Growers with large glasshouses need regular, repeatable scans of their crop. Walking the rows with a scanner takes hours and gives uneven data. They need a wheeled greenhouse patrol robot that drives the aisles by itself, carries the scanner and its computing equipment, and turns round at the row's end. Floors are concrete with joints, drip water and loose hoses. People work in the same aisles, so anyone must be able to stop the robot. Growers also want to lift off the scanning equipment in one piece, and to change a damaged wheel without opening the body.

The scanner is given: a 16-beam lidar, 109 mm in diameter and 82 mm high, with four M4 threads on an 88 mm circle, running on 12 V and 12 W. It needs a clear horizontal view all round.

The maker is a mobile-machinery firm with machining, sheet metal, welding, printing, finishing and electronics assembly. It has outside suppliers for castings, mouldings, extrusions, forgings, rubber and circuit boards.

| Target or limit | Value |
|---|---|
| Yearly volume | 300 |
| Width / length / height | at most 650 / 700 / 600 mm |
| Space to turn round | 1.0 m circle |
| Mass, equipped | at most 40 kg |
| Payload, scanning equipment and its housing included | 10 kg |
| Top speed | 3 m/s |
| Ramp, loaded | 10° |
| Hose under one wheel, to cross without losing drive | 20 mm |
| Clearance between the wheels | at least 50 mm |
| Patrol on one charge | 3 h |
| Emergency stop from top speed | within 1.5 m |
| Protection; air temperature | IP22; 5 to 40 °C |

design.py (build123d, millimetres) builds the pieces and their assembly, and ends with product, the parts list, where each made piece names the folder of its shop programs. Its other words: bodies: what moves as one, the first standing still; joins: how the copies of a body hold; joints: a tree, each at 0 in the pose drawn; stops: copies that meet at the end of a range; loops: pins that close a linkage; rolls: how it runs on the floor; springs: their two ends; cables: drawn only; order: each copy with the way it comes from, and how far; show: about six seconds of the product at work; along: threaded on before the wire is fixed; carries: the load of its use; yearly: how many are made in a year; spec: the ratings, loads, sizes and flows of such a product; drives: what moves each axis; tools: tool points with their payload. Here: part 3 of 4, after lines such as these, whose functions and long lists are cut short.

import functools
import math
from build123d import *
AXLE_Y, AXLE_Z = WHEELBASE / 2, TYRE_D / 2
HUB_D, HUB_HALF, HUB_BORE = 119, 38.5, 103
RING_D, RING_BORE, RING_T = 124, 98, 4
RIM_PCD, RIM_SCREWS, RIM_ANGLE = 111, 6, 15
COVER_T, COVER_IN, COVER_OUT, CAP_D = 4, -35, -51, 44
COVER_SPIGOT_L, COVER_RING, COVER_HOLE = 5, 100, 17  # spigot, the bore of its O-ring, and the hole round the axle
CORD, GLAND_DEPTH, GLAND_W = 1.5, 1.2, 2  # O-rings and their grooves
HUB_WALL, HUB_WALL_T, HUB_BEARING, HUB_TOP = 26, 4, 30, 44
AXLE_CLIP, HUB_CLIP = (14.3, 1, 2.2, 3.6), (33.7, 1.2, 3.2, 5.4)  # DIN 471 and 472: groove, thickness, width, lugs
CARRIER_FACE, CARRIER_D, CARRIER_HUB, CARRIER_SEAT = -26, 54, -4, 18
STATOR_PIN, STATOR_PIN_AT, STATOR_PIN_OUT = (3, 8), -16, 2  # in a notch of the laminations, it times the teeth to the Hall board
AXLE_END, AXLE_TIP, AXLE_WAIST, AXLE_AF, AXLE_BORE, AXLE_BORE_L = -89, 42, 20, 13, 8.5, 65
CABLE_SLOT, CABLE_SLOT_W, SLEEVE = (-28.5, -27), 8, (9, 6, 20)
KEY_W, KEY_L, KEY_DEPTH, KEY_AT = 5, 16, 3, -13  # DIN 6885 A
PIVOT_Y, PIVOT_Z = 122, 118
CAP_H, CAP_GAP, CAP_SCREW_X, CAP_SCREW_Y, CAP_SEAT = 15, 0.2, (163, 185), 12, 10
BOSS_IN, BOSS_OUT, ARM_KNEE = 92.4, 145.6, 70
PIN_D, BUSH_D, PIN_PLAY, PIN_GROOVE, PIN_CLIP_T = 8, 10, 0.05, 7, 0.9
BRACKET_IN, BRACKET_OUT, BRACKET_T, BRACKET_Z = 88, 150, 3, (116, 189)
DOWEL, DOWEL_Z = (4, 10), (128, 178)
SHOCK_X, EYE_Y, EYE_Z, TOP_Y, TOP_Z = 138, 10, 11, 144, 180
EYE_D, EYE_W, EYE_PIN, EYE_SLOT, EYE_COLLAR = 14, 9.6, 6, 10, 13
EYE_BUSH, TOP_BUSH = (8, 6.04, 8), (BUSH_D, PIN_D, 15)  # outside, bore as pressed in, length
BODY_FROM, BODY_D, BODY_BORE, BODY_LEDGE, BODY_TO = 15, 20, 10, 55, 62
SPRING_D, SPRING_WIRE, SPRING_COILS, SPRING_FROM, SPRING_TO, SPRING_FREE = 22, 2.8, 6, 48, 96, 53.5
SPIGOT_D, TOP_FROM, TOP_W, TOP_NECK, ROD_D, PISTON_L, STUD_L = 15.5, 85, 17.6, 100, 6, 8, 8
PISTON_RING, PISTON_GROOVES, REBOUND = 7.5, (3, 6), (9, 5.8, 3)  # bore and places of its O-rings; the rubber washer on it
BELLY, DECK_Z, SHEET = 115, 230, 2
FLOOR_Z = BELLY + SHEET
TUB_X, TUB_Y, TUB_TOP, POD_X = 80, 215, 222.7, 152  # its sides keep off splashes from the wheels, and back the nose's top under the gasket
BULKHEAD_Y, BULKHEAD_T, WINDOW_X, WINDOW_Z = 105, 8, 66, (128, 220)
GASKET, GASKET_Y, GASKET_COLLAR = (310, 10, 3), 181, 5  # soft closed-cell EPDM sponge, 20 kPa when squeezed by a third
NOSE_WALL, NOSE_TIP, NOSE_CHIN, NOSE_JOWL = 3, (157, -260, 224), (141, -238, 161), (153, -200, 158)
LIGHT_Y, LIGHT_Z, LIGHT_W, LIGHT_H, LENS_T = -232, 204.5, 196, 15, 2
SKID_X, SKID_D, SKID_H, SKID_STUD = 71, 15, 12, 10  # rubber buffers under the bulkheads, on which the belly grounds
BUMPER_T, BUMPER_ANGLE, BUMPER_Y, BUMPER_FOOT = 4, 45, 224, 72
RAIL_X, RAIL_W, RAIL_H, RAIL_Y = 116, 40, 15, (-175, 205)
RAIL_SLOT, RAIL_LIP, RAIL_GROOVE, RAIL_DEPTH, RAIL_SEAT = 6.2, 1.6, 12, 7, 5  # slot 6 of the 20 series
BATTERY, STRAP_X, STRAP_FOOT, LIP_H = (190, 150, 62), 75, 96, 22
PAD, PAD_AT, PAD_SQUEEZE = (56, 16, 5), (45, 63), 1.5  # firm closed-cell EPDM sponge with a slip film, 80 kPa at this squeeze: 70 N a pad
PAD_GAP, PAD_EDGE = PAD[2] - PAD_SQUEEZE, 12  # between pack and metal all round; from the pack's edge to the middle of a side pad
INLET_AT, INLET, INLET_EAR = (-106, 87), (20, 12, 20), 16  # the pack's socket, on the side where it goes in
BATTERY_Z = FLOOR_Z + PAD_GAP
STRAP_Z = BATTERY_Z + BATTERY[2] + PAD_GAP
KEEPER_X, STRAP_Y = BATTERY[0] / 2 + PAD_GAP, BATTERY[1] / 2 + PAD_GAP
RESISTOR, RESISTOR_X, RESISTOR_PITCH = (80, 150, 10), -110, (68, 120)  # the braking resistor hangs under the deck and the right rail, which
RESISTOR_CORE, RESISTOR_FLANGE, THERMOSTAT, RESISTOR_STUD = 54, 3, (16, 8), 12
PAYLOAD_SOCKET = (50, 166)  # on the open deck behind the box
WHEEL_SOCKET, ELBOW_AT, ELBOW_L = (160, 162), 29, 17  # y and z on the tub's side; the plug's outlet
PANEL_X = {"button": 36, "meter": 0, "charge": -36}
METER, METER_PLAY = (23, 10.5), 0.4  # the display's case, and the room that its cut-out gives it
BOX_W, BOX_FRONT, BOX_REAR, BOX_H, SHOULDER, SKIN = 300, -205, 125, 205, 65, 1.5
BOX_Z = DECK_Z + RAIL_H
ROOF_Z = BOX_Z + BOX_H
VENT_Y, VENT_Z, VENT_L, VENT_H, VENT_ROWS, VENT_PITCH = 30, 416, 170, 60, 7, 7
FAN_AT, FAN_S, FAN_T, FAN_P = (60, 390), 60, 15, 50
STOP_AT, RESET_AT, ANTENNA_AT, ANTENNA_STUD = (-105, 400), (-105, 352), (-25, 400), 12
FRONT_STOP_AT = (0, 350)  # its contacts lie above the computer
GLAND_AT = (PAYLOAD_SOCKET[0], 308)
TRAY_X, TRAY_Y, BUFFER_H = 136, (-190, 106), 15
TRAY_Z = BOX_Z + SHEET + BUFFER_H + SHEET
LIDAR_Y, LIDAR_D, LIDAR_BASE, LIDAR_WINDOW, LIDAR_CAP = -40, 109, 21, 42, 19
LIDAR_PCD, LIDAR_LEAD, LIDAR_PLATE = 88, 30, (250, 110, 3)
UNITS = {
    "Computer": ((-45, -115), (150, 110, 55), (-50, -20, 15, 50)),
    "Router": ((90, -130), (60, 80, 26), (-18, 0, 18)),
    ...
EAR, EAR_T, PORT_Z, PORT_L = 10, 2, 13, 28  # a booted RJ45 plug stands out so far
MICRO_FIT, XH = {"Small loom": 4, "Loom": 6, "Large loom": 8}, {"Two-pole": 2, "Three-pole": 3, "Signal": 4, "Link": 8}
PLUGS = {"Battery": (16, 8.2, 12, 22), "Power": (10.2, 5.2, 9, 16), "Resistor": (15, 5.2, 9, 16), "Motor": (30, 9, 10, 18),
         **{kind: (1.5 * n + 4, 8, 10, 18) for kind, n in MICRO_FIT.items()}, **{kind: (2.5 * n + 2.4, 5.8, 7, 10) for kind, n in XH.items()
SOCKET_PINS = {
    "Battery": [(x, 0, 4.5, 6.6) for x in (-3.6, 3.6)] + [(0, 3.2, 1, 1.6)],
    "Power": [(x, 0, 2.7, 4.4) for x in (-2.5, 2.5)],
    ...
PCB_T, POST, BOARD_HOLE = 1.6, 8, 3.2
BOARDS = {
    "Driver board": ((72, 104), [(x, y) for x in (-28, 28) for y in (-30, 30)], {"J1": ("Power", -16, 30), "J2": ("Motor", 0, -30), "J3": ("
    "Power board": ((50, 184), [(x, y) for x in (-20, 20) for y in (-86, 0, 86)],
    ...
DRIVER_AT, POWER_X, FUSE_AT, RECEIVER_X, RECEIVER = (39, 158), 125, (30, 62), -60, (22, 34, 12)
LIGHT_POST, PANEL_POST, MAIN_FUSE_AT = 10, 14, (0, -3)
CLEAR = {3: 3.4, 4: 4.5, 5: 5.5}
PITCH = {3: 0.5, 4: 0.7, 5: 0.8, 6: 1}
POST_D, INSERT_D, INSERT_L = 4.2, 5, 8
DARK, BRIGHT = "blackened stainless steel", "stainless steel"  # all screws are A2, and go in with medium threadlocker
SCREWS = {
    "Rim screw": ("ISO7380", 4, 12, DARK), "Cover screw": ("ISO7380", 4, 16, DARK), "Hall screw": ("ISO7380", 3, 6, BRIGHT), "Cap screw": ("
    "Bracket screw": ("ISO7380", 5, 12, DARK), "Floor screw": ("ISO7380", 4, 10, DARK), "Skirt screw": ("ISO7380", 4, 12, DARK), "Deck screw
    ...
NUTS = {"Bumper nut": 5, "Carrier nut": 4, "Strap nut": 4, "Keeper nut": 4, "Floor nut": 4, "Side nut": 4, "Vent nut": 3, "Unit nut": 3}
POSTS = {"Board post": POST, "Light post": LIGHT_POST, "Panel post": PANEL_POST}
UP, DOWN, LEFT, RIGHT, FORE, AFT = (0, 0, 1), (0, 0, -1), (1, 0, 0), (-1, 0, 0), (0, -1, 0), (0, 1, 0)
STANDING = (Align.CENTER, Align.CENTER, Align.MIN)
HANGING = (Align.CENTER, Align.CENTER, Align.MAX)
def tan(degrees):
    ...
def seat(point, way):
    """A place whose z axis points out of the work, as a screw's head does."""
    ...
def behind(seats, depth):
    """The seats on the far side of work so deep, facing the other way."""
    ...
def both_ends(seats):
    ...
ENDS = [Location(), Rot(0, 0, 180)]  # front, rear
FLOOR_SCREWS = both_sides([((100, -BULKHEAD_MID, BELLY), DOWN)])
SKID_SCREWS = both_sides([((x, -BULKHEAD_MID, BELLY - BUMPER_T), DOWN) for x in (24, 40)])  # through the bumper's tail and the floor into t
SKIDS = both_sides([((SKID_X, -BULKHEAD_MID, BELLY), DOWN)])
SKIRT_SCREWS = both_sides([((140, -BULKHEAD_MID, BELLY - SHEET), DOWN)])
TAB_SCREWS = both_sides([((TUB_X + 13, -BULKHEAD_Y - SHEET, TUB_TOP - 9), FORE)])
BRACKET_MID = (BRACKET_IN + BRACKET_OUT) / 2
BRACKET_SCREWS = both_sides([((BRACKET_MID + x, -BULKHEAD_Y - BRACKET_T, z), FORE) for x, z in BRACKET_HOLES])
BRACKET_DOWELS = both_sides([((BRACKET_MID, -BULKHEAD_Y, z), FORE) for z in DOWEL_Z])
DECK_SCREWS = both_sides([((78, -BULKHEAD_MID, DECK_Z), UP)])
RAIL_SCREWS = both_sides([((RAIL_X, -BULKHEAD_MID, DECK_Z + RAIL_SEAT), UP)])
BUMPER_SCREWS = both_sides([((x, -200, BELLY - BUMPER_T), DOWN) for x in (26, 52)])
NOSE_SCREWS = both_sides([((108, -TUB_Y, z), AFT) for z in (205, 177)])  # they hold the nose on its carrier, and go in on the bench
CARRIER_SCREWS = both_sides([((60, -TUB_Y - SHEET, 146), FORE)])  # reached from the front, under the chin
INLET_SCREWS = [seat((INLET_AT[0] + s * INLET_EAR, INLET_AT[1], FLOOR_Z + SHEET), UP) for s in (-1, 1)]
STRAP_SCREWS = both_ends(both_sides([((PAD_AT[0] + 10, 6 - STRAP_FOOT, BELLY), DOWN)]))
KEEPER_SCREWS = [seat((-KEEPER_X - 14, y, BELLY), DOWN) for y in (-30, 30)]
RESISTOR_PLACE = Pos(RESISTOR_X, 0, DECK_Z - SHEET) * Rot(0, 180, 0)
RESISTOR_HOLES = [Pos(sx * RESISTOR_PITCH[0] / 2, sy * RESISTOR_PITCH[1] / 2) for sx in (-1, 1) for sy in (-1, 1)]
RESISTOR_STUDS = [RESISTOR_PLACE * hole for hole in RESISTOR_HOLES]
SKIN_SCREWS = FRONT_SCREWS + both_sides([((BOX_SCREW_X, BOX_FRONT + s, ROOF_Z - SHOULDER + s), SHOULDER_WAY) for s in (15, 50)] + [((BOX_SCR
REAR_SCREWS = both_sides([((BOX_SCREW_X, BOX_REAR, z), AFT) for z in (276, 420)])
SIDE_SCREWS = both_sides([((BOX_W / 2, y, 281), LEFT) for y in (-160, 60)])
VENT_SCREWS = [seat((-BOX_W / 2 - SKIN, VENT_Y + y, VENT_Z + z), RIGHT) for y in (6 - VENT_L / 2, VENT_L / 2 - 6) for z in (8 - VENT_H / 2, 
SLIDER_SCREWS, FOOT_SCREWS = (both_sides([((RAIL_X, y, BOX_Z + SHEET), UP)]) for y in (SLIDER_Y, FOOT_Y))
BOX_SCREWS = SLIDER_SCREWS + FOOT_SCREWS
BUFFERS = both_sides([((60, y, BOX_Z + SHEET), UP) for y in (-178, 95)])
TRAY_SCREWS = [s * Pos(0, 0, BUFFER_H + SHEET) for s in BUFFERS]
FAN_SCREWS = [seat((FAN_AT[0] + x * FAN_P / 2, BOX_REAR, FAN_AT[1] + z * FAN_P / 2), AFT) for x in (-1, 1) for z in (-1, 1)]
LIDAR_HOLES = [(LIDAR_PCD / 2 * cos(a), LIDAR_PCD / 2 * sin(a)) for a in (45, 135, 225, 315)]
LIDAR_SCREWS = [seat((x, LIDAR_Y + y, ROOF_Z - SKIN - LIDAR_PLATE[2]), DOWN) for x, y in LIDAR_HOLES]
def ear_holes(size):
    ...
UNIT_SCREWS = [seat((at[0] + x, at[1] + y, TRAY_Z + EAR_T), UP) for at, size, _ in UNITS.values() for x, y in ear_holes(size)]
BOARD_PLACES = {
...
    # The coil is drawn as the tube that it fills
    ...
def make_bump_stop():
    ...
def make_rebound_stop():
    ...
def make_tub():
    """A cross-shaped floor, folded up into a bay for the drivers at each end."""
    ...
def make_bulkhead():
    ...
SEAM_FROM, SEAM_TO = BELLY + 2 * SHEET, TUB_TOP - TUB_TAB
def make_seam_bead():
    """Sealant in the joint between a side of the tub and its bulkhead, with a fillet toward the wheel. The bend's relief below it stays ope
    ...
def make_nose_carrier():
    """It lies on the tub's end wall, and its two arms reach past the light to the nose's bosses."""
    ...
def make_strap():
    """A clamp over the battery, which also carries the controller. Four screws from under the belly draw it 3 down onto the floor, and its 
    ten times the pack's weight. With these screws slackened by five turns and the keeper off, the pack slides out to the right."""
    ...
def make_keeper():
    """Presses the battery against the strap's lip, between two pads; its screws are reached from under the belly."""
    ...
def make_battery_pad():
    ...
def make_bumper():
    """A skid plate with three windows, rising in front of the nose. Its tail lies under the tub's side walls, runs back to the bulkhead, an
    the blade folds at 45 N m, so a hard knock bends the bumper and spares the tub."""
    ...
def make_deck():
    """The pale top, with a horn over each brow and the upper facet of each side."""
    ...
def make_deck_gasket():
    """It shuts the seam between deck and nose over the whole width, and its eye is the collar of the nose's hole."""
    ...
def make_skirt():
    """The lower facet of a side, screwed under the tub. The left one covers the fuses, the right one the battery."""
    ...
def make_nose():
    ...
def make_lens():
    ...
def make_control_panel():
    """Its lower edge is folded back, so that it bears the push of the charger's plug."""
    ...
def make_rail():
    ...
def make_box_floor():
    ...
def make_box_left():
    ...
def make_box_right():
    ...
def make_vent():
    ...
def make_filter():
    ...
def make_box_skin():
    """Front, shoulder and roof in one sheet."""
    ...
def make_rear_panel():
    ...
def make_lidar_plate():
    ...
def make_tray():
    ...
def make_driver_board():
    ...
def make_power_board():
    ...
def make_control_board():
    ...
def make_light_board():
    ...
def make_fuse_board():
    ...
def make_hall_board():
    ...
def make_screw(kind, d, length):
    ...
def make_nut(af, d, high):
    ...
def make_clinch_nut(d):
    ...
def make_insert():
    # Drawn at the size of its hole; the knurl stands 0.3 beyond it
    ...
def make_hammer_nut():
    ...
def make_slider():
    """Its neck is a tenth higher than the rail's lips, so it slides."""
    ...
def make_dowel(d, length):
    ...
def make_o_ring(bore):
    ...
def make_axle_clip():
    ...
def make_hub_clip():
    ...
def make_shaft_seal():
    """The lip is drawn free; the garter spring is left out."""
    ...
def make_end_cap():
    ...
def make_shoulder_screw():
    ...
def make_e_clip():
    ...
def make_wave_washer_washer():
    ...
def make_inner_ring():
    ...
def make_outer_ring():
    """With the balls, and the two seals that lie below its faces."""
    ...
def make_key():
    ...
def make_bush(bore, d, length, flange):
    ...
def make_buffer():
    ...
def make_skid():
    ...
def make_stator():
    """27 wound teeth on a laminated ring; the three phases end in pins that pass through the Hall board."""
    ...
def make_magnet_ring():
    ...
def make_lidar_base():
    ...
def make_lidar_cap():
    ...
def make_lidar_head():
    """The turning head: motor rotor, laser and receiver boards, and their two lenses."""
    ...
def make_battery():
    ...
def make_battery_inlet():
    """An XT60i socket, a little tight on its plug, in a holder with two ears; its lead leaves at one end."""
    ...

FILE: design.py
def make_braking_resistor():
    """A flat aluminium case with two flanges, and the thermostat on its back."""
    with BuildPart() as resistor:
        add(make_block((*RESISTOR[:2], RESISTOR_FLANGE)))
        Box(RESISTOR_CORE, *RESISTOR[1:], align=STANDING)
        with Locations((0, 0, RESISTOR[2])):
            Cylinder(THERMOSTAT[0] / 2, THERMOSTAT[1], align=STANDING)
        drill([hole * Pos(0, 0, RESISTOR_FLANGE) for hole in RESISTOR_HOLES], CLEAR[4], RESISTOR_FLANGE)
    return resistor.part


def make_stud():
    with BuildPart() as stud:
        Cylinder(2, RESISTOR_STUD, align=STANDING)
        chamfer(stud.edges().sort_by(Axis.Z)[-1], 0.48)
    return stud.part


def make_block(size):
    with BuildPart() as block:
        Box(*size, align=STANDING)
        fillet(block.edges().filter_by(Axis.Z), 2)
    return block.part


def make_unit(name):
    """A cased unit with mounting ears, and its leads plugged into its back; the larger ones are finned."""
    _, size, ports = UNITS[name]
    with BuildPart() as unit:
        add(make_block(size))
        if size[2] > 30:
            with Locations((0, 0, size[2])):
                with GridLocations(8, 0, size[0] // 8 - 1, 1):
                    Box(5, size[1], 16, mode=Mode.SUBTRACT)
        Box(size[0] + 2 * EAR, size[1] - 14, EAR_T, align=STANDING)
        drill([Pos(x, y, EAR_T) for x, y in ear_holes(size)], CLEAR[3], EAR_T)
        with Locations(*[(x, (size[1] + PORT_L) / 2, PORT_Z) for x in ports]):
            Box(12, PORT_L, 9)
    return unit.part


def keyed(length, width):
    return [(-length / 2, -width / 2), (length / 2 - 1.5, -width / 2), (length / 2, 1.5 - width / 2), (length / 2, width / 2), (-length / 2, width / 2)]


def make_socket(kind):
    length, width, high, _ = PLUGS[kind]
    with BuildPart() as socket:
        Box(length, width, high, align=STANDING)
        pad(keyed(length - 1.6, width - 1.6), level(2), high, Mode.SUBTRACT)
        for x, y, hole, _ in SOCKET_PINS[kind]:
            with Locations((x, y)):
                Cylinder(hole / 2 - 0.15, PCB_T + 1, align=HANGING)
    return socket.part


def make_plug(kind):
    length, width, high, top = PLUGS[kind]
    with BuildPart() as plug:
        pad(keyed(length - 1.6, width - 1.6), level(2), high - 2)
        pad(rectangle(-length / 2, -width / 2, length / 2, width / 2, 1), level(high), top - high)
    return plug.part


def make_round_socket(thread, flange, front, back, bore, pins, circle):
    """A round panel socket: the panel's back lies on z = 0."""
    with BuildPart() as socket:
        spin([(0, -back), (thread / 2, -back), (thread / 2, -2), (flange / 2, -2), (flange / 2, 0), (thread / 2, 0), (thread / 2, front), (bore / 2, front), (bore / 2, 1), (0, 1)])
        with Locations((0, 0, -back)):
            with PolarLocations(circle / 2, pins):
                Cylinder(0.6, 4, align=HANGING)
    return socket.part


PLUG_NOSE = [(0, 1), (6.5, 1), (6.5, 11.5), (8, 11.5), (8, 4.5), (9.5, 4.5), (9.5, 15), (8.5, 15)]  # insert and coupling nut of an M16 plug


def make_round_plug():
    with BuildPart() as plug:
        spin(PLUG_NOSE + [(8.5, 30), (6, 33), (6, 40), (0, 40)])
    return plug.part


def make_elbow_plug():
    with BuildPart() as plug:
        spin(PLUG_NOSE + [(8.5, ELBOW_AT + 8, 3), (0, ELBOW_AT + 8)])
        with Locations(seat((0, 0, ELBOW_AT), LEFT)):
            Cone(6, 4.5, ELBOW_L, align=STANDING)
    return plug.part


def make_charge_socket():
    """An M8 socket with sunk female contacts; the panel's face lies on z = 0."""
    with BuildPart() as socket:
        spin([(0, -12), (5, -12), (5, 0), (6.5, 0), (6.5, 2.6), (6.1, 3), (4, 3), (4, -4), (2.7, -4), (2.7, 2.5), (0, 2.5)])
        with Locations((0, 0, -12)):
            with PolarLocations(1.75, 4, 45):
                Cylinder(0.7, 3, align=HANGING)
    return socket.part


def make_charge_cap():
    with BuildPart() as cap:
        spin([(0, 3), (2.9, 3), (2.9, -2), (4, -2), (4, 3), (5.5, 3), (5.5, 11, 1), (0, 11)])
    return cap.part


def make_gland():
    """Body, seal and dome nut are drawn as one piece."""
    with BuildPart() as gland:
        add(make_nut(15, 6, 5))
        spin([(3, -8), (6, -8), (6, 6), (7.5, 6), (7.5, 21, 4), (3, 21)])
    return gland.part


def make_antenna():
    with BuildPart() as antenna:
        spin([(0, -ANTENNA_STUD), (6, -ANTENNA_STUD), (6, 0), (24, 0), (22, 14, 6), (0, 14)])
    return antenna.part


def make_power_button():
    with BuildPart() as button:
        spin([(0, -18), (5, -18), (5, -12), (6, -12), (6, 0), (7, 0), (7, 0.7), (6.2, 1.5), (4.5, 1.5), (4.5, 1.8), (0, 1.8)])
        with Locations((-2.5, 0, -18), (2.5, 0, -18)):
            Box(0.5, 2, 5, align=HANGING)
    return button.part


def make_voltmeter():
    with BuildPart() as meter:
        Box(*METER, SHEET + 1, align=STANDING)
        Box(30, 12, 7, align=HANGING)
    return meter.part


STOP_TRAVEL, STOP_DEEP = 5, 47


def make_stop_body():
    with BuildPart() as body:
        spin([(0, -13), (11, -13), (11, 0), (14.75, 0), (14.75, 11, 1.2), (9.2, 11), (9.2, 5), (0, 5)])
    return body.part


def make_stop_head():
    with BuildPart() as head:
        spin([(0, 5 + STOP_TRAVEL), (9.05, 5 + STOP_TRAVEL), (9.05, 20), (20, 20, 1.5), (20, 39, 9.5), (0, 39)])
    return head.part


def make_stop_contacts():
    with BuildPart() as contacts:
        pad(rectangle(-14.75, -14.75, 14.75, 14.75, 2), level(-19), 6)
        with Locations((-5, 0, -STOP_DEEP), (5, 0, -STOP_DEEP)):
            Box(9.7, 38, STOP_DEEP - 19, align=STANDING)
    return contacts.part


def make_fan_frame():
    with BuildPart() as frame:
        with BuildSketch():
            RectangleRounded(FAN_S, FAN_S, 4)
            Circle(28.5, mode=Mode.SUBTRACT)
            with GridLocations(FAN_P, FAN_P, 2, 2):
                Circle(2.15, mode=Mode.SUBTRACT)
        extrude(amount=FAN_T)
        Cylinder(14.5, 2.4, align=STANDING)
        with PolarLocations(21.5, 3, 30):
            Box(15.5, 3.8, 2.4, align=STANDING)
        Cylinder(1.5, 10, align=STANDING)
    return frame.part


def make_fan_rotor():
    with BuildPart() as rotor:
        spin([(1.55, 2.6), (14.5, 2.6), (14.5, FAN_T - 0.5, 1), (0, FAN_T - 0.5), (0, 10.1), (1.55, 10.1)])
        with Locations(*[Rot(0, 0, 360 * k / 7) * Pos(20, 0, 8.6) * Rot(42, 0, 0) for k in range(7)]):
            Box(14, 14, 1)
    return rotor.part


# ================================================================ where each copy stands
def on(frames, *places):
    return [frame * place for frame in frames for place in places]


def socket_place(board, ref, k=0):
    _, x, y = BOARDS[board][2][ref]
    return BOARD_PLACES[board][k] * (Pos(x, y) * Rot(180, 0, 0) if board == "Light board" else Pos(x, y, PCB_T))


def posts(holes, length):
    return [h * Pos(0, 0, -length) for h in holes]


def raised(z):
    return Pos(0, 0, z)


FLIP = Rot(180, 0, 0)
SOCKETS = {kind: [(board, k, ref) for board in BOARDS for k in range(len(BOARD_PLACES[board])) for ref, j in BOARDS[board][2].items() if j[0] == kind] for kind in PLUGS}
FLAT_BOARDS = ("Driver board", "Power board", "Control board", "Fuse board")
LIDAR_AT = Pos(0, LIDAR_Y, ROOF_Z)
STOP_PLACE = Location(Plane((STOP_AT[0], BOX_REAR, STOP_AT[1]), RIGHT, AFT))
FRONT_STOP_PLACE = Location(Plane((FRONT_STOP_AT[0], BOX_FRONT, FRONT_STOP_AT[1]), LEFT, FORE))
ANTENNA_PLACE = Location(Plane((ANTENNA_AT[0], BOX_REAR, ANTENNA_AT[1]), RIGHT, AFT))
FAN_PLACE = Location(Plane((FAN_AT[0], BOX_REAR - SKIN, FAN_AT[1]), LEFT, FORE))
RESET_PLACE, GLAND_PLACE = (Location(Plane((x, BOX_REAR, z), RIGHT, AFT)) for x, z in (RESET_AT, GLAND_AT))
SOCKET_PLACE, INLET_PLACE = Pos(*PAYLOAD_SOCKET, DECK_Z - SHEET), Pos(*INLET_AT, FLOOR_Z)
PINS = [[at_corners(BRACKET_OUT, y, z)[k] for y, z in BRACKET_PINS] for k in range(4)]
HERE = [Location()]
PAD_HIGH, PAD_LOW = BATTERY_Z + BATTERY[2] - PAD_EDGE, BATTERY_Z + PAD_EDGE
PADS = {
    "Tub-1": [Plane((sx * PAD_AT[0], sy * PAD_AT[1], FLOOR_Z), LEFT, UP) for sx, sy in CORNERS.values()],
    "Battery strap-1": [Plane((sx * PAD_AT[0], sy * PAD_AT[1], STRAP_Z), LEFT, DOWN) for sx, sy in CORNERS.values()]
    + [Plane((0, -STRAP_Y, PAD_HIGH), LEFT, AFT), Plane((0, STRAP_Y, PAD_HIGH), LEFT, FORE), Plane((KEEPER_X, 0, PAD_HIGH), AFT, RIGHT)],
    "Battery keeper-1": [Plane((-KEEPER_X, 0, PAD_LOW), AFT, LEFT)],
}

PLACES = {
    **dict.fromkeys(("Tyre", "Hub shell", "Hub cover", "Magnet ring", "Stator", "Stator carrier", "Axle"), WHEELS),
    "Rim ring": on(WHEELS, raised(HUB_HALF), raised(-HUB_HALF) * Rot(0, 0, 2 * RIM_ANGLE) * FLIP),
    "Rim screw": on(WHEELS, *on([raised(HUB_HALF + RING_T)], *RIM_HOLES)),
    "Cover screw": on(WHEELS, *behind(RIM_HOLES, HUB_HALF + RING_T)),
    **dict.fromkeys(("Bearing inner ring", "Bearing outer ring"), on(WHEELS, raised(HUB_BEARING), raised(COVER_LIP))),
    "Hub circlip": on(WHEELS, raised(HUB_BEARING - HUB_CLIP[1])),
    "Axle circlip": on(WHEELS, raised(HUB_FLOOR)),
    "End cap": on(WHEELS, raised(END_CAP_AT)),
    "Shaft seal": on(WHEELS, raised(SEAL_AT)),
    "Cover O-ring": on(WHEELS, raised(COVER_RING_AT)),
    "Stator pin": on(WHEELS, STATOR_PIN_SEAT * raised(-STATOR_PIN_IN)),
    "Wave washer": on(WHEELS, raised(COVER_IN)),
    "Cable sleeve": on(WHEELS, raised(AXLE_END)),
    "Key": on(WHEELS, Location(Plane((KEY_DEPTH - CARRIER_SEAT / 2, 0, KEY_AT), UP, RIGHT))),
    "Hall board": on(WHEELS, HALL_PLACE),
    "Hall screw": on(WHEELS, *[s * raised(PCB_T) for s in HALL_SEATS]),
    **dict.fromkeys(("Left swing arm", "Right swing arm", "Left axle cap", "Right axle cap"), ARMS),
    "Cap screw": [Pos(sx * x, sy * AXLE_Y + y, AXLE_Z + CAP_SEAT) for sx, sy in CORNERS.values() for x, y in CAP_HOLES],
    "Pivot bush": [s for pair in zip(at_corners(BOSS_OUT, PIVOT_Y, PIVOT_Z), at_corners(BOSS_IN, PIVOT_Y, PIVOT_Z, RIGHT)) for s in pair],
    "Pivot pin": [p for pair in PINS for p in pair],
    "Pin clip": [p * raised(-grip - PIN_CLIP_T) for pair in PINS for p, grip in zip(pair, PIN_CLIPS)],
    "Shoulder screw": at_corners(SHOCK_X + EYE_SLOT / 2, *EYE_AT, RIGHT),
    "Corner bracket": both_ends([Pos(s * BRACKET_MID, -BULKHEAD_Y) for s in (1, -1)]),
    "Bracket screw": both_ends(BRACKET_SCREWS),
    "Bracket dowel": on(both_ends(BRACKET_DOWELS), raised(BRACKET_T - DOWEL[1])),
    **dict.fromkeys(("Shock eye", "Shock body", "Shock rod", "Shock top"), SHOCKS),
    "Rod guide": on(SHOCKS, raised(BODY_TO)),
    "Eye bush": on(SHOCKS, seat((-EYE_BUSH[2] / 2, 0, 0), LEFT)),
    "Top bush": on(SHOCKS, seat((-TOP_BUSH[2] / 2, 0, SHOCK_L), LEFT)),
    "Piston ring": on(SHOCKS, *[raised(PISTON_FOOT + z) for z in PISTON_GROOVES]),
    "Rebound stop": on(SHOCKS, raised(PISTON_TOP)),
    "Bump stop": on(SHOCKS, raised(BUMP_AT)),
    "Spring": on(SHOCKS, raised(SPRING_FROM)),
    **dict.fromkeys(("Tub", "Battery strap", "Battery keeper", "Deck", "Box floor", "Box left side", "Box right side", "Box skin", "Rear panel", "Vent plate", "Tray"), HERE),
    **dict.fromkeys(("Bulkhead", "Nose", "Nose carrier", "Bumper", "Skirt"), ENDS),
    "Floor screw": both_ends(FLOOR_SCREWS + TAB_SCREWS),
    "Belly buffer": both_ends(SKIDS),
    "Skid screw": both_ends(SKID_SCREWS),
    "Seam bead": both_ends([Pos(TUB_X, -BULKHEAD_Y, SEAM_FROM), Pos(-TUB_X, -BULKHEAD_Y, SEAM_TO) * Rot(0, 180, 0)]),
    "Deck gasket": both_ends([raised(DECK_Z - SHEET - GASKET[2])]),

    "Braking resistor": [RESISTOR_PLACE],
    "Resistor stud": on(RESISTOR_STUDS, raised(-SHEET)),
    "Resistor nut": on(RESISTOR_STUDS, raised(RESISTOR_FLANGE)),
    "Skirt screw": both_ends(SKIRT_SCREWS),
    "Deck screw": both_ends(DECK_SCREWS),
    "Nose screw": both_ends(NOSE_SCREWS),
    "Nose insert": on(both_ends(NOSE_SCREWS), raised(-SHEET)),
    "Carrier screw": both_ends(CARRIER_SCREWS),
    "Carrier nut": behind(both_ends(CARRIER_SCREWS), 2 * SHEET),
    "Bumper screw": both_ends(BUMPER_SCREWS),
    "Bumper nut": behind(both_ends(BUMPER_SCREWS), BUMPER_T + SHEET),
    **dict.fromkeys(("Wheel socket", "Wheel plug"), WHEEL_SOCKETS),
    "Wheel socket nut": on(WHEEL_SOCKETS, raised(SHEET)),
    "Rail": [Pos(s * RAIL_X, 0, DECK_Z) for s in (1, -1)],
    "Rail screw": both_ends(RAIL_SCREWS),
    "Battery": [raised(BATTERY_Z)],
    "Battery inlet": [INLET_PLACE],
    "Pack plug": [INLET_PLACE * raised(INLET[2] - PLUGS["Battery"][2])],
    "Battery pad": [Location(plane) for planes in PADS.values() for plane in planes],
    "Strap screw": STRAP_SCREWS,
    "Strap nut": behind(STRAP_SCREWS, 2 * SHEET),
    "Keeper screw": INLET_SCREWS + KEEPER_SCREWS,
    "Keeper nut": behind(INLET_SCREWS + KEEPER_SCREWS, 2 * SHEET),
    "Receiver": [Pos(RECEIVER_X, 0, STRAP_Z + SHEET)],
    **BOARD_PLACES,
    "Board post": posts(board_holes(*FLAT_BOARDS), POST),
    "Light post": posts(board_holes("Light board"), LIGHT_POST),
    "Panel post": posts(PANEL_HOLES, PANEL_POST),
    "Board screw": on(board_holes(*FLAT_BOARDS, "Light board"), raised(PCB_T)),
    **{f"{kind} {half}": [socket_place(board, ref, k) for board, k, ref in SOCKETS[kind]] for kind in PLUGS for half in ("socket", "plug")},
    "Lens": [Location(Plane((0, LIGHT_Y + NOSE_WALL + LENS_T, LIGHT_Z), LEFT, FORE))],
    "Control panel": [PANEL_PLACE],
    "Panel screw": on(PANEL_HOLES, raised(SHEET)),
    "Power button": [PANEL_PLACE * Pos(PANEL_X["button"], 0, SHEET)],
    "Power button nut": [PANEL_PLACE * Pos(PANEL_X["button"], 0, -3)],
    "Voltmeter": [PANEL_PLACE * Pos(PANEL_X["meter"], 0)],
    **dict.fromkeys(("Charge socket", "Charge cap"), [PANEL_PLACE * Pos(PANEL_X["charge"], 0, SHEET)]),
    "Charge socket nut": behind([PANEL_PLACE * Pos(PANEL_X["charge"], 0)], 0),
    **dict.fromkeys(("Payload socket", "Payload plug"), [SOCKET_PLACE]),
    "Payload socket nut": [SOCKET_PLACE * raised(SHEET)],
    "Box screw": BOX_SCREWS,
    "Slider": [Pos(s.position.X, s.position.Y, BOX_Z) for s in SLIDER_SCREWS],
    "Hammer nut": [Pos(s.position.X, s.position.Y, BOX_Z - RAIL_LIP) for s in FOOT_SCREWS],
    "Floor nut": behind(SIDE_SCREWS, SKIN + SHEET) + behind(BUFFERS, SHEET),
    "Side nut": behind(SKIN_SCREWS + REAR_SCREWS, 2 * SKIN),
    "Side screw": SIDE_SCREWS,
    "Skin screw": SKIN_SCREWS + REAR_SCREWS,
    "Vent nut": behind(VENT_SCREWS, 2 * SKIN),
    "Vent screw": VENT_SCREWS,
    "Filter": [Location(Plane((SKIN - BOX_W / 2, VENT_Y, VENT_Z), AFT, LEFT))],
    "Buffer": BUFFERS,
    "Tray screw": TRAY_SCREWS,
    **{name: [Pos(*unit[0], TRAY_Z)] for name, unit in UNITS.items()},
    "Unit nut": behind(UNIT_SCREWS, EAR_T + SHEET),
    "Unit screw": UNIT_SCREWS,
    **dict.fromkeys(("Fan frame", "Fan rotor"), [FAN_PLACE]),
    "Fan screw": FAN_SCREWS,
    "Fan nut": behind(FAN_SCREWS, SKIN + FAN_T),
    **dict.fromkeys(("Stop button body", "Stop button head", "Stop button contacts"), [STOP_PLACE, FRONT_STOP_PLACE]),
    "Stop button nut": behind([STOP_PLACE, FRONT_STOP_PLACE], SKIN),
    "Reset button": [RESET_PLACE],
    "Reset button nut": behind([RESET_PLACE], SKIN),
    "Gland": [GLAND_PLACE],
    "Gland nut": behind([GLAND_PLACE], SKIN),
    "Antenna": [ANTENNA_PLACE],
    "Antenna nut": behind([ANTENNA_PLACE], SKIN),
    **dict.fromkeys(("Lidar base", "Lidar head"), [LIDAR_AT]),
    "Lidar window": [LIDAR_AT * raised(LIDAR_BASE)],
    "Lidar cap": [LIDAR_AT * raised(LIDAR_BASE + LIDAR_WINDOW)],
    "Lidar plate": [LIDAR_AT * raised(-SKIN - LIDAR_PLATE[2])],
    "Lidar screw": LIDAR_SCREWS,
}


def copies(name, part):
    return [place * part for place in PLACES[name]]


def screws(name):
    return copies(name, make_screw(*SCREWS[name][:3]))


if __name__ == "__main__":
    assembly = Compound(children=[
        *copies("Tub", make_tub()),  # Tub
        *copies("Bulkhead", make_bulkhead()),  # Bulkhead
        *copies("Corner bracket", make_bracket()),  # Corner bracket
        *copies("Left swing arm", make_left_arm()),  # Left swing arm
        *copies("Right swing arm", make_right_arm()),  # Right swing arm
        *copies("Left axle cap", make_left_cap()),  # Left axle cap
        *copies("Right axle cap", make_right_cap()),  # Right axle cap
        *copies("Pivot pin", make_pivot_pin()),  # Pivot pin
        *copies("Shock eye", make_shock_eye()),  # Shock eye
        *copies("Shock body", make_shock_body()),  # Shock body
        *copies("Shock rod", make_shock_rod()),  # Shock rod
        *copies("Shock top", make_shock_top()),  # Shock top
        *copies("Spring", make_spring()),  # Spring
        *copies("Bump stop", make_bump_stop()),  # Bump stop
        *copies("Rebound stop", make_rebound_stop()),  # Rebound stop
        *copies("Axle", make_axle()),  # Axle
        *copies("Stator carrier", make_stator_carrier()),  # Stator carrier
        *copies("Hub shell", make_hub_shell()),  # Hub shell
        *copies("Hub cover", make_hub_cover()),  # Hub cover
        *copies("Rim ring", make_rim_ring()),  # Rim ring
        *copies("Tyre", make_tyre()),  # Tyre
        *copies("Battery strap", make_strap()),  # Battery strap
        *copies("Battery keeper", make_keeper()),  # Battery keeper
        *copies("Battery pad", make_battery_pad()),  # Battery pad
        *copies("Bumper", make_bumper()),  # Bumper
        *copies("Nose", make_nose()),  # Nose
        *copies("Nose carrier", make_nose_carrier()),  # Nose carrier
        *copies("Lens", make_lens()),  # Lens
        *copies("Control panel", make_control_panel()),  # Control panel
        *copies("Skirt", make_skirt()),  # Skirt
        *copies("Deck", make_deck()),  # Deck
        *copies("Deck gasket", make_deck_gasket()),  # Deck gasket
        *copies("Rail", make_rail()),  # Rail
        *copies("Box floor", make_box_floor()),  # Box floor
        *copies("Box left side", make_box_left()),  # Box left side
        *copies("Box right side", make_box_right()),  # Box right side
        *copies("Box skin", make_box_skin()),  # Box skin
        *copies("Rear panel", make_rear_panel()),  # Rear panel
        *copies("Vent plate", make_vent()),  # Vent plate
        *copies("Filter", make_filter()),  # Filter
        *copies("Lidar plate", make_lidar_plate()),  # Lidar plate
        *copies("Tray", make_tray()),  # Tray
        *copies("Hall board", make_hall_board()),  # Hall board
        *copies("Driver board", make_driver_board()),  # Driver board
        *copies("Power board", make_power_board()),  # Power board
        *copies("Control board", make_control_board()),  # Control board
        *copies("Light board", make_light_board()),  # Light board
        *copies("Fuse board", make_fuse_board()),  # Fuse board
        *copies("Stator", make_stator()),  # Stator
        *copies("Magnet ring", make_magnet_ring()),  # Magnet ring
        *copies("Wave washer", make_wave_washer_washer()),  # Wave washer
        *copies("Hub circlip", make_hub_clip()),  # Hub circlip
        *copies("Axle circlip", make_axle_clip()),  # Axle circlip
        *copies("Shaft seal", make_shaft_seal()),  # Shaft seal
        *copies("End cap", make_end_cap()),  # End cap
        *copies("Cover O-ring", make_o_ring(COVER_RING)),  # Cover O-ring
        *copies("Piston ring", make_o_ring(PISTON_RING)),  # Piston ring
        *copies("Stator pin", make_dowel(*STATOR_PIN)),  # Stator pin
        *copies("Bracket dowel", make_dowel(*DOWEL)),  # Bracket dowel
        *copies("Key", make_key()),  # Key
        *copies("Pin clip", make_e_clip()),  # Pin clip
        *copies("Shoulder screw", make_shoulder_screw()),  # Shoulder screw
        *copies("Wheel socket", make_round_socket(16, 19, 11.5, 7.5, 13.2, 8, 8.6)),  # Wheel socket
        *copies("Wheel socket nut", make_nut(18, 16, 2)),  # Wheel socket nut
        *copies("Wheel plug", make_elbow_plug()),  # Wheel plug
        *copies("Antenna", make_antenna()),  # Antenna
        *copies("Antenna nut", make_nut(17, 12, 4)),  # Antenna nut
        *copies("Hammer nut", make_hammer_nut()),  # Hammer nut
        *copies("Slider", make_slider()),  # Slider
        *copies("Gland", make_gland()),  # Gland
        *copies("Gland nut", make_nut(18, 12, 5)),  # Gland nut
        *copies("Buffer", make_buffer()),  # Buffer
        *copies("Belly buffer", make_skid()),  # Belly buffer
        *copies("Battery", make_battery()),  # Battery
        *copies("Battery inlet", make_battery_inlet()),  # Battery inlet
        *copies("Braking resistor", make_braking_resistor()),  # Braking resistor
        *copies("Resistor stud", make_stud()),  # Resistor stud
        *copies("Resistor nut", make_nut(7, 4, 3.2)),  # Resistor nut
        *copies("Seam bead", make_seam_bead()),  # Seam bead
        *copies("Pack plug", make_plug("Battery")),  # Pack plug
        *copies("Lidar base", make_lidar_base()),  # Lidar base
        *copies("Lidar cap", make_lidar_cap()),  # Lidar cap
        *copies("Lidar head", make_lidar_head()),  # Lidar head
        *copies("Fan frame", make_fan_frame()),  # Fan frame
        *copies("Fan rotor", make_fan_rotor()),  # Fan rotor
        *copies("Stop button body", make_stop_body()),  # Stop button body
        *copies("Stop button head", make_stop_head()),  # Stop button head
        *copies("Stop button contacts", make_stop_contacts()),  # Stop button contacts
        *copies("Power button", make_power_button()),  # Power button
        *copies("Reset button", make_power_button()),  # Reset button
        *copies("Reset button nut", make_nut(14, 12, 3)),  # Reset button nut
        *copies("Voltmeter", make_voltmeter()),  # Voltmeter
        *copies("Payload plug", make_round_plug()),  # Payload plug
        *copies("Bearing inner ring", make_inner_ring()),  # Bearing inner ring
        *copies("Bearing outer ring", make_outer_ring()),  # Bearing outer ring
        *copies("Pivot bush", make_bush(PIN_D, BUSH_D, 10, 15)),  # Pivot bush
        *copies("Rod guide", make_bush(ROD_D, GUIDE_D, 6, 12)),  # Rod guide
        *copies("Eye bush", make_tube(*EYE_BUSH)),  # Eye bush
        *copies("Top bush", make_tube(*TOP_BUSH)),  # Top bush
        *copies("Cable sleeve", make_tube(*SLEEVE)),  # Cable sleeve
        *copies("Receiver", make_block(RECEIVER)),  # Receiver
        *copies("Lidar window", make_tube(LIDAR_D - 2, LIDAR_D - 6, LIDAR_WINDOW)),  # Lidar window
        *copies("Stop button nut", make_tube(29, 22, 6)),  # Stop button nut
        *copies("Power button nut", make_nut(14, 12, 3)),  # Power button nut
        *copies("Charge socket", make_charge_socket()),  # Charge socket
        *copies("Charge socket nut", make_nut(12, 10, 2.5)),  # Charge socket nut
        *copies("Charge cap", make_charge_cap()),  # Charge cap
        *copies("Payload socket", make_round_socket(16, 19, 11.5, 7.5, 13.2, 6, 7.6)),  # Payload socket
        *copies("Payload socket nut", make_nut(18, 16, 2)),  # Payload socket nut
        *copies("Fan nut", make_nut(7, 4, 3.2)),  # Fan nut
        *copies("Computer", make_unit("Computer")),  # Computer
        *copies("Router", make_unit("Router")),  # Router
        *copies("Converter", make_unit("Converter")),  # Converter
        *copies("Lidar interface", make_unit("Lidar interface")),  # Lidar interface
        *copies("Inertial sensor", make_unit("Inertial sensor")),  # Inertial sensor
        *copies("Battery socket", make_socket("Battery")),  # Battery socket
        *copies("Battery plug", make_plug("Battery")),  # Battery plug
        *copies("Power socket", make_socket("Power")),  # Power socket
        *copies("Power plug", make_plug("Power")),  # Power plug
        *copies("Resistor socket", make_socket("Resistor")),  # Resistor socket
        *copies("Resistor plug", make_plug("Resistor")),  # Resistor plug
        *copies("Motor socket", make_socket("Motor")),  # Motor socket
        *copies("Motor plug", make_plug("Motor")),  # Motor plug
        *copies("Loom socket", make_socket("Loom")),  # Loom socket
        *copies("Loom plug", make_plug("Loom")),  # Loom plug
        *copies("Signal socket", make_socket("Signal")),  # Signal socket
        *copies("Signal plug", make_plug("Signal")),  # Signal plug
        *copies("Small loom socket", make_socket("Small loom")),  # Small loom socket
        *copies("Small loom plug", make_plug("Small loom")),  # Small loom plug
        *copies("Large loom socket", make_socket("Large loom")),  # Large loom socket
        *copies("Large loom plug", make_plug("Large loom")),  # Large loom plug
        *copies("Two-pole socket", make_socket("Two-pole")),  # Two-pole socket
        *copies("Two-pole plug", make_plug("Two-pole")),  # Two-pole plug
        *copies("Three-pole socket", make_socket("Three-pole")),  # Three-pole socket
        *copies("Three-pole plug", make_plug("Three-pole")),  # Three-pole plug
        *copies("Link socket", make_socket("Link")),  # Link socket
        *copies("Link plug", make_plug("Link")),  # Link plug
        *screws("Rim screw"),  # Rim screw
        *screws("Cover screw"),  # Cover screw
        *screws("Hall screw"),  # Hall screw
        *screws("Cap screw"),  # Cap screw
        *screws("Bracket screw"),  # Bracket screw
        *screws("Floor screw"),  # Floor screw
        *screws("Skirt screw"),  # Skirt screw
        *screws("Deck screw"),  # Deck screw
        *screws("Nose screw"),  # Nose screw
        *screws("Carrier screw"),  # Carrier screw
        *screws("Bumper screw"),  # Bumper screw
        *screws("Rail screw"),  # Rail screw
        *screws("Strap screw"),  # Strap screw
        *screws("Keeper screw"),  # Keeper screw
        *screws("Skid screw"),  # Skid screw
        *screws("Board screw"),  # Board screw
        *screws("Panel screw"),  # Panel screw
        *screws("Box screw"),  # Box screw
        *screws("Side screw"),  # Side screw
        *screws("Skin screw"),  # Skin screw
        *screws("Vent screw"),  # Vent screw
        *screws("Tray screw"),  # Tray screw
        *screws("Unit screw"),  # Unit screw
        *screws("Fan screw"),  # Fan screw
        *screws("Lidar screw"),  # Lidar screw
        *copies("Bumper nut", make_clinch_nut(NUTS["Bumper nut"])),  # Bumper nut
        *copies("Carrier nut", make_clinch_nut(NUTS["Carrier nut"])),  # Carrier nut
        *copies("Strap nut", make_clinch_nut(NUTS["Strap nut"])),  # Strap nut
        *copies("Keeper nut", make_clinch_nut(NUTS["Keeper nut"])),  # Keeper nut
        *copies("Floor nut", make_clinch_nut(NUTS["Floor nut"])),  # Floor nut
        *copies("Side nut", make_clinch_nut(NUTS["Side nut"])),  # Side nut
        *copies("Vent nut", make_clinch_nut(NUTS["Vent nut"])),  # Vent nut
        *copies("Unit nut", make_clinch_nut(NUTS["Unit nut"])),  # Unit nut
        *copies("Nose insert", make_insert()),  # Nose insert
        *copies("Board post", make_tube(POST_D, 3, POSTS["Board post"])),  # Board post
        *copies("Light post", make_tube(POST_D, 3, POSTS["Light post"])),  # Light post
        *copies("Panel post", make_tube(POST_D, 3, POSTS["Panel post"])),  # Panel post
    ])


# ================================================================ the product
def every(*names):
    return [f"{name}-{k + 1}" for name in names for k in range(len(PLACES[name]))]


def share(k, parts, *names):
    """The copies that belong to the k-th of so many like sub-assemblies."""
    return [copy for name in names for n in [len(PLACES[name]) // parts] for copy in every(name)[k * n:(k + 1) * n]]


def place_of(copy):
    name, _, number = copy.rpartition("-")
    return PLACES[name][int(number) - 1]


def xyz(vector):
    return [round(v, 4) + 0.0 for v in vector]


def point(place, *local):
    return xyz((place * Pos(*local)).position)


def way(place, local=UP):
    return xyz((place * Pos(*local)).position - place.position)


def put(group, direction=None, travel=60):
    step = {"put": [group] if isinstance(group, str) else group}
    return {**step, "from": xyz(direction), "travel": travel} if direction else step


def drive_in(group, travel=30, local=UP):
    """Steps that bring each copy in along its own axis, those of one direction together."""
    ways = {}
    for copy in group:
        ways.setdefault(tuple(way(place_of(copy), local)), []).append(copy)
    return [put(same, direction, travel) for direction, same in ways.items()]


def aside(name, steps):
    return {"group": name, "steps": steps}


def made(folder, material, finish, **more):
    return {"folder": folder, "material": material, "finish": finish, **more}


def bought(name, material, finish, grams, *threads, **more):
    listed = [{"male": male, "d": d, "pitch": pitch, "from": list(a), "to": list(b)} for male, d, pitch, a, b in threads]
    return {"bought": name, "material": material, "finish": finish, "grams": grams, **({"threads": listed} if listed else {}), **more}


def standard(name, finish="stainless steel"):
    return {"bought": name, "finish": finish}


def thread(male, d, pitch, low, high, x=0, y=0):
    return (male, d, pitch, (x, y, low), (x, y, high))


def planned(male, d, pitch, low, high):
    return [{"male": male, "d": d, "pitch": pitch, "from": [0, 0, low], "to": [0, 0, high]}]


BAR, PROFILE, PLATE = "aluminium 6061-T6", "aluminium 6063-T6", "aluminium 5052-H32"
RED, PALE, BLACK, GREY = "#a51d22 paint", "#dfe2dd paint", "#1e1f26 paint", "#7f8c8a paint"
MOTOR = "frameless outer-rotor brushless motor 103 x 40, 27 slots, 30 poles, 24 V 250 W, 7 N m, 350 rpm"  # 0.6 N m an ampere, 0.3 ohm
LIDAR = "16-beam lidar 109 x 82, its head on a direct-drive brushless motor, 12 V 12 W, 600 rpm"
STOP = "latching mushroom emergency stop switch, 22 mm, 2 NC, 6 A"
FAN = "fan 60 x 15 with brushless motor, 12 V 1.6 W, 4200 rpm"
BUTTON = "latching stainless power switch for a 12 mm hole, 2 A"
RESET = "momentary stainless push button for a 12 mm hole, 2 A"
WHEEL_LINK = "M16, 3 x 20 A + 5 signal, IP67"
ANTENNA = "low 4G and Wi-Fi puck antenna 48 x 14, M12 stud with nut, sealed"
CHARGE = "circular connector M8 A, 4 pins, panel, front mount, 30 V, 3 A a pin, IP67"
PAYLOAD_LINK = "M16, 6 poles, 5 A, IP67"
GLAND = "polyamide cable gland M12 with locknut, for 3 to 6.5 mm cable, IP68"
CONNECTORS = {"Battery": ("XT60i connector, 60 A + 1 signal", "yellow plastic", 3.5), "Power": ("XT30 connector, 15 A, 30 A peak", "yellow plastic", 1),
              "Resistor": ("XT30 (2+2) connector, 15 A, 30 A peak + 2 signal", "black plastic", 1.5),
              "Motor": ("hybrid motor connector, 3 x 20 A + 5 signal", "black plastic", 3),
              **{kind: (f"Micro-Fit 3.0 connector, {n} poles, 5 A", "black plastic", n / 5) for kind, n in MICRO_FIT.items()},
              **{kind: (f"JST XH connector, {n} poles, 3 A", "white plastic", n / 10) for kind, n in XH.items()}}

PIECES = {
    "Tyre": made("tyre", "rubber NR", "black rubber"),
    "Hub shell": made("hub_shell", BAR, BLACK),
    "Hub cover": made("hub_cover", BAR, "#34363b paint"),
    "Rim ring": made("rim_ring", BAR, "#a8382e anodised aluminium"),
    "Axle": made("axle", "alloy steel 42CrMo4", "zinc steel"),
    "Stator carrier": made("stator_carrier", BAR, "aluminium"),
    "Left swing arm": made("left_arm", BAR, BLACK),
    "Right swing arm": made("right_arm", BAR, BLACK),
    "Left axle cap": made("left_cap", BAR, BLACK),
    "Right axle cap": made("right_cap", BAR, BLACK),
    "Corner bracket": made("bracket", "mild steel S235", BLACK),
    "Pivot pin": made("pivot_pin", "stainless steel 420", "stainless steel"),  # from quenched and tempered bar
    "Shock eye": made("shock_eye", "stainless steel 303", "stainless steel", threads=planned(True, 12, 1, EYE_RELIEF[2], EYE_STUD)),
    "Shock body": made("shock_body", BAR, "#b5302b anodised aluminium", threads=planned(False, 12, 1, BODY_FROM, BODY_FROM + BODY_THREAD)),
    "Shock rod": made("shock_rod", "stainless steel 303", "stainless steel", threads=planned(True, 5, PITCH[5], ROD_RELIEF[2], TOP_FROM + STUD_L)),
    "Shock top": made("shock_top", BAR, BLACK, threads=planned(False, 5, PITCH[5], TOP_FROM, TOP_FROM + STUD_L + 2)),
    "Spring": made("spring", "spring steel", BLACK),
    "Bump stop": made("bump_stop", "rubber NR", "black rubber"),
    "Rebound stop": made("rebound_stop", "rubber NBR", "black rubber"),
    "Tub": made("tub", PLATE, BLACK),
    "Bulkhead": made("bulkhead", BAR, BLACK),
    "Battery strap": made("strap", PLATE, "aluminium"),
    "Battery keeper": made("keeper", PLATE, "aluminium"),
    "Battery pad": made("battery_pad", "foam", "black foam"),
    "Bumper": made("bumper", PLATE, "#2b2a33 paint"),
    "Deck": made("deck", PLATE, PALE),
    "Deck gasket": made("deck_gasket", "foam", "black foam"),
    "Skirt": made("skirt", PLATE, PALE),
    "Nose": made("nose", "ASA", "#1b1c26 plastic"),
    "Nose carrier": made("nose_carrier", PLATE, BLACK),
    "Lens": made("lens", "acrylic", "#ffffff plastic"),  # opal
    "Control panel": made("control_panel", PLATE, BLACK),
    "Rail": made("rail", PROFILE, "aluminium"),
    "Box floor": made("box_floor", PLATE, BLACK),
    "Box left side": made("box_left", PLATE, RED),
    "Box right side": made("box_right", PLATE, RED),
    "Box skin": made("box_skin", PLATE, RED),
    "Rear panel": made("rear_panel", PLATE, RED),
    "Vent plate": made("vent", PLATE, GREY),
    "Filter": made("filter", "foam", "grey foam"),
    "Lidar plate": made("lidar_plate", PLATE, "aluminium"),
    "Tray": made("tray", PLATE, "aluminium"),
    **{name: made(name.lower().replace(" ", "_"), "FR4", "green plastic") for name in (*BOARDS, "Hall board")},  # varnished against damp
    "Stator": bought(MOTOR, "electrical steel and copper", "copper", 1080),
    "Magnet ring": bought(MOTOR, "steel and neodymium magnets", "bright steel", 500),
    **dict.fromkeys(("Bearing inner ring", "Bearing outer ring"), {"bought": "BEARING 6002"}),  # the sealed kind, 2RS, with C3 clearance for the tight seats
    "Hub circlip": bought("bore circlip DIN 472 32 x 1.2, groove 33.7 x 1.3", "spring steel", "blackened spring steel", 2.3, flexible=True),
    "Axle circlip": bought("shaft circlip DIN 471 15 x 1, groove 14.3 x 1.1", "spring steel", "blackened spring steel", 0.7, flexible=True),
    "Shaft seal": bought("radial shaft seal DIN 3760 A 15 x 24 x 5, NBR", "rubber NBR", "black rubber", 2.5),
    "End cap": bought("sealing end cap 28 x 4, NBR on steel", "rubber NBR", "black rubber", 3.5),
    "Cover O-ring": standard(f"ORING {COVER_RING}x{CORD}", "black rubber"),  # NBR 70
    "Piston ring": standard(f"ORING {PISTON_RING}x{CORD}", "black rubber"),  # NBR 70
    "Stator pin": standard("ISO2338 {}x{}".format(*STATOR_PIN)),
    "Bracket dowel": standard("ISO2338 {}x{}".format(*DOWEL)),
    "Wave washer": bought("wave spring washer 15 x 22 x 0.25, for 15 mm shaft, 35 N", "spring steel", "bright steel", 0.39, flexible=True),
    "Key": bought("parallel key DIN6885 A 5 x 5 x 16, steel C45", "steel C45", "bright steel", 2.9),
    "Pivot bush": bought("flanged plain bush 8 x 10 x 10, flange 15, plastic", "filled pa6 with solid lubricant", "dark grey plastic", 0.55),
    "Rod guide": bought("flanged plain bush 6 x 8 x 6, flange 12, plastic", "filled pa6 with solid lubricant", "dark grey plastic", 0.28),
    "Eye bush": bought("plain sleeve bush 6 x 8 x 8, plastic", "filled pa6 with solid lubricant", "dark grey plastic", 0.25),
    "Top bush": bought("plain sleeve bush 8 x 10 x 15, plastic", "filled pa6 with solid lubricant", "dark grey plastic", 0.6),
    "Cable sleeve": bought("silicone sleeve 6 x 9 x 20", "silicone rubber", "black rubber", 0.8),
    "Pin clip": standard("DIN6799 7"),
    "Shoulder screw": bought("stainless shoulder screw 6 x 16, M5, ISO 7379", "stainless steel 304", BRIGHT, 7.3, thread(True, 5, 0.8, -2.4, -9.5)),
    "Wheel socket": bought(f"round panel socket {WHEEL_LINK}", "zinc alloy, nickel plated", "nickel", 13, thread(True, 16, 1, 0, 11.5)),
    "Wheel socket nut": bought(f"round panel socket {WHEEL_LINK}", "brass, nickel plated", "nickel", 1.4, thread(False, 16, 1, 0, 2)),
    "Wheel plug": bought(f"round elbow plug {WHEEL_LINK}", "pa6 and brass", "black plastic", 16, thread(False, 16, 1, 4.5, 11.5)),  # only its coupling nut turns; drawn as one piece
    "Antenna": bought(ANTENNA, "ABS and brass", "black plastic", 40, thread(True, 12, 1, 0, -ANTENNA_STUD)),
    "Antenna nut": bought(ANTENNA, "brass, nickel plated", "nickel", 4, thread(False, 12, 1, 0, 4)),
    "Hammer nut": bought("T-slot nut M5, hammer head, for slot 6", "mild steel", "zinc steel", 1, thread(False, 5, 0.8, 1.3, -3.1)),
    "Slider": bought("T-slot slider for slot 6, 20 long, with M5 insert", "acetal", "black plastic", 1.6, thread(False, 5, 0.8, 0, -6)),
    "Gland": bought(GLAND, "pa6", "black plastic", 3.9, thread(True, 12, 1.5, 0, -8)),
    "Gland nut": bought(GLAND, "pa6", "black plastic", 1, thread(False, 12, 1.5, 0, 5)),
    "Buffer": bought("rubber buffer type B 15 x 15, M4 x 6 stud and tapped hole", "rubber on steel plates", "black rubber", 8, thread(True, 4, 0.7, 0, -6), thread(False, 4, 0.7, BUFFER_H, BUFFER_H - 5)),
    "Belly buffer": bought("domed rubber stop 15 x 12, M4 x 10 stud", "rubber on a steel plate", "black rubber", 5, thread(True, 4, 0.7, 0, -SKID_STUD)),
    "Battery": bought("lithium battery pack 24 V 15 Ah, 7S, with protection board, thermistor, status output that opens when it trips, lead and pull loop", "lithium cells in a case", "#2b4f9e plastic", 2700),
    "Braking resistor": bought("flat aluminium-housed braking resistor 2.2 ohm 200 W, 150 x 80 x 10, with an 80 C thermostat, NC, and lead", "aluminium", "aluminium", 250),
    "Resistor stud": standard(f"STUD M4x{RESISTOR_STUD}", "zinc steel"),
    "Resistor nut": standard("ISO4032 M4"),
    "Seam bead": bought("polyurethane seam sealant, from a cartridge", "polyurethane rubber", "black rubber", 4),
    "Battery inlet": bought("XT60i connector, 60 A + 1 signal, socket in a screw-down holder", "nylon and brass", "yellow plastic", 8),
    "Pack plug": bought("XT60i connector, 60 A + 1 signal, plug", "nylon and brass", "yellow plastic", 3.5),
    "Receiver": bought("2.4 GHz handset receiver, 5 V 0.3 W, S.BUS", "ABS", "black plastic", 12),
    "Computer": bought("fanless computer with CAN and Ethernet, 12 V 25 W", "aluminium", "dark grey paint", 1300),
    "Router": bought("industrial 4G and Wi-Fi router, 12 V 5 W", "aluminium", "#30507a paint", 220),
    "Converter": bought("DC-DC converter 24 V to 12 V 5 A, potted", "aluminium", "aluminium", 240),
    "Lidar interface": bought("lidar interface box, 12 V, Ethernet", "aluminium", "black paint", 110),
    "Inertial sensor": bought("nine-axis inertial sensor, USB, 5 V 0.3 W", "aluminium", "orange paint", 45),
    "Lidar base": bought(LIDAR, "aluminium", "#9aa3a8 paint", 380, *[thread(False, 4, 0.7, 0, 9, x, y) for x, y in LIDAR_HOLES]),
    "Lidar window": bought(LIDAR, "polycarbonate", "#0d4a5c plastic", 40),
    "Lidar cap": bought(LIDAR, "aluminium", "#aab4ba paint", 130),
    "Lidar head": bought(LIDAR, "aluminium and glass", "dark grey plastic", 320),
    "Fan frame": bought(FAN, "pbt, glass-filled", "black plastic", 24),
    "Fan rotor": bought(FAN, "pbt, glass-filled, on a steel ring magnet", "dark grey plastic", 17),
    "Stop button body": bought(STOP, "pa6", "black plastic", 14, thread(True, 22, 1.5, -13, -0.5)),
    "Stop button head": bought(STOP, "pa6", "red plastic", 14),
    "Stop button nut": bought(STOP, "pa6", "grey plastic", 4, thread(False, 22, 1.5, 0, 6)),
    "Stop button contacts": bought(STOP, "pa6", "grey plastic", 28),
    "Power button": bought(BUTTON, "stainless steel 304", "stainless steel", 5.8, thread(True, 12, 0.75, 0, -12)),
    "Power button nut": bought(BUTTON, "nickel brass", "nickel", 1.1, thread(False, 12, 0.75, 0, 3)),
    "Reset button": bought(RESET, "stainless steel 304", "stainless steel", 5.8, thread(True, 12, 0.75, 0, -12)),
    "Reset button nut": bought(RESET, "nickel brass", "nickel", 1.1, thread(False, 12, 0.75, 0, 3)),
    "Voltmeter": bought("LED voltage display 0.28 inch, 4 to 40 V", "ABS", "black plastic", 4),
    "Charge socket": bought(CHARGE, "brass, nickel plated", "nickel", 6.3, thread(True, 10, 0.75, 0, -12), thread(False, 8, 1, 3, -4)),
    "Charge socket nut": bought(CHARGE, "brass, nickel plated", "nickel", 1, thread(False, 10, 0.75, 0, 2.5)),
    "Charge cap": bought("screw cap for M8 sockets, IP67", "pa6", "black plastic", 1, thread(True, 8, 1, 3, -2)),
    "Payload socket": bought(f"round panel socket {PAYLOAD_LINK}", "zinc alloy, nickel plated", "nickel", 12, thread(True, 16, 1, 0, 11.5)),
    "Payload socket nut": bought(f"round panel socket {PAYLOAD_LINK}", "brass, nickel plated", "nickel", 1.4, thread(False, 16, 1, 0, 2)),
    "Payload plug": bought(f"round cable plug {PAYLOAD_LINK}", "pa6 and brass", "black plastic", 16, thread(False, 16, 1, 4.5, 11.5)),
    **{f"{kind} {half}": bought(f"{name}, {half}", "nylon and brass", finish, grams) for kind, (name, finish, grams) in CONNECTORS.items() for half in ("socket", "plug")},
    **{name: standard(f"{kind} M{d}x{length}", finish) for name, (kind, d, length, finish) in SCREWS.items()},
    **{name: standard(f"CLINCH M{d}", "zinc steel") for name, d in NUTS.items()},
    **{name: standard(f"STANDOFF M3x{length}", "zinc steel") for name, length in POSTS.items()},
    "Fan nut": standard("ISO4032 M4"),
    "Nose insert": standard(f"INSERT M4x{INSERT_L}", "brass"),
}

BODIES, JOINS, JOINTS, LOOPS, STOPS, SPRINGS, DRIVES, CABLES = {"frame": ["Tub-1"]}, [], [], [], [], [], [], []
WHEEL_TORQUE, WHEEL_PEAK, TOP_SPEED = 7, 11, 3000  # N m, N m, mm a second
CORNER_STEPS = []


def join(kind, group, other):
    JOINS.extend([copy, other, kind] for copy in ([group] if isinstance(group, str) else group))

def cable(d, corners, body="frame", finish="black rubber"):
    """A cable along straight runs, with a bend of a little over three diameters at each corner."""
    corners, r = [Vector(p) for p in corners], 3.2 * d
    through = [(corners[0], (corners[1] - corners[0]).normalized())]
    for before, here, after in zip(corners, corners[1:], corners[2:]):
        u, v = (here - before).normalized(), (after - here).normalized()
        reach = r * tan(u.get_angle(v) / 2)
        through += [(here - u * reach, u), (here + v * reach, v)]
    through.append((corners[-1], (corners[-1] - corners[-2]).normalized()))
    kept = [(p, v) for k, (p, v) in enumerate(through) if k == 0 or (p - through[k - 1][0]).length > 0.5]
    return {"d": d, "finish": finish, "through": [[body, xyz(p), xyz(v)] for p, v in kept]}


def plug_top(board, ref, k=0, y=0):
    return point(socket_place(board, ref, k), 0, y, PLUGS[BOARDS[board][2][ref][0]][3])


def at_height(p, z):
    return (p[0], p[1], z)
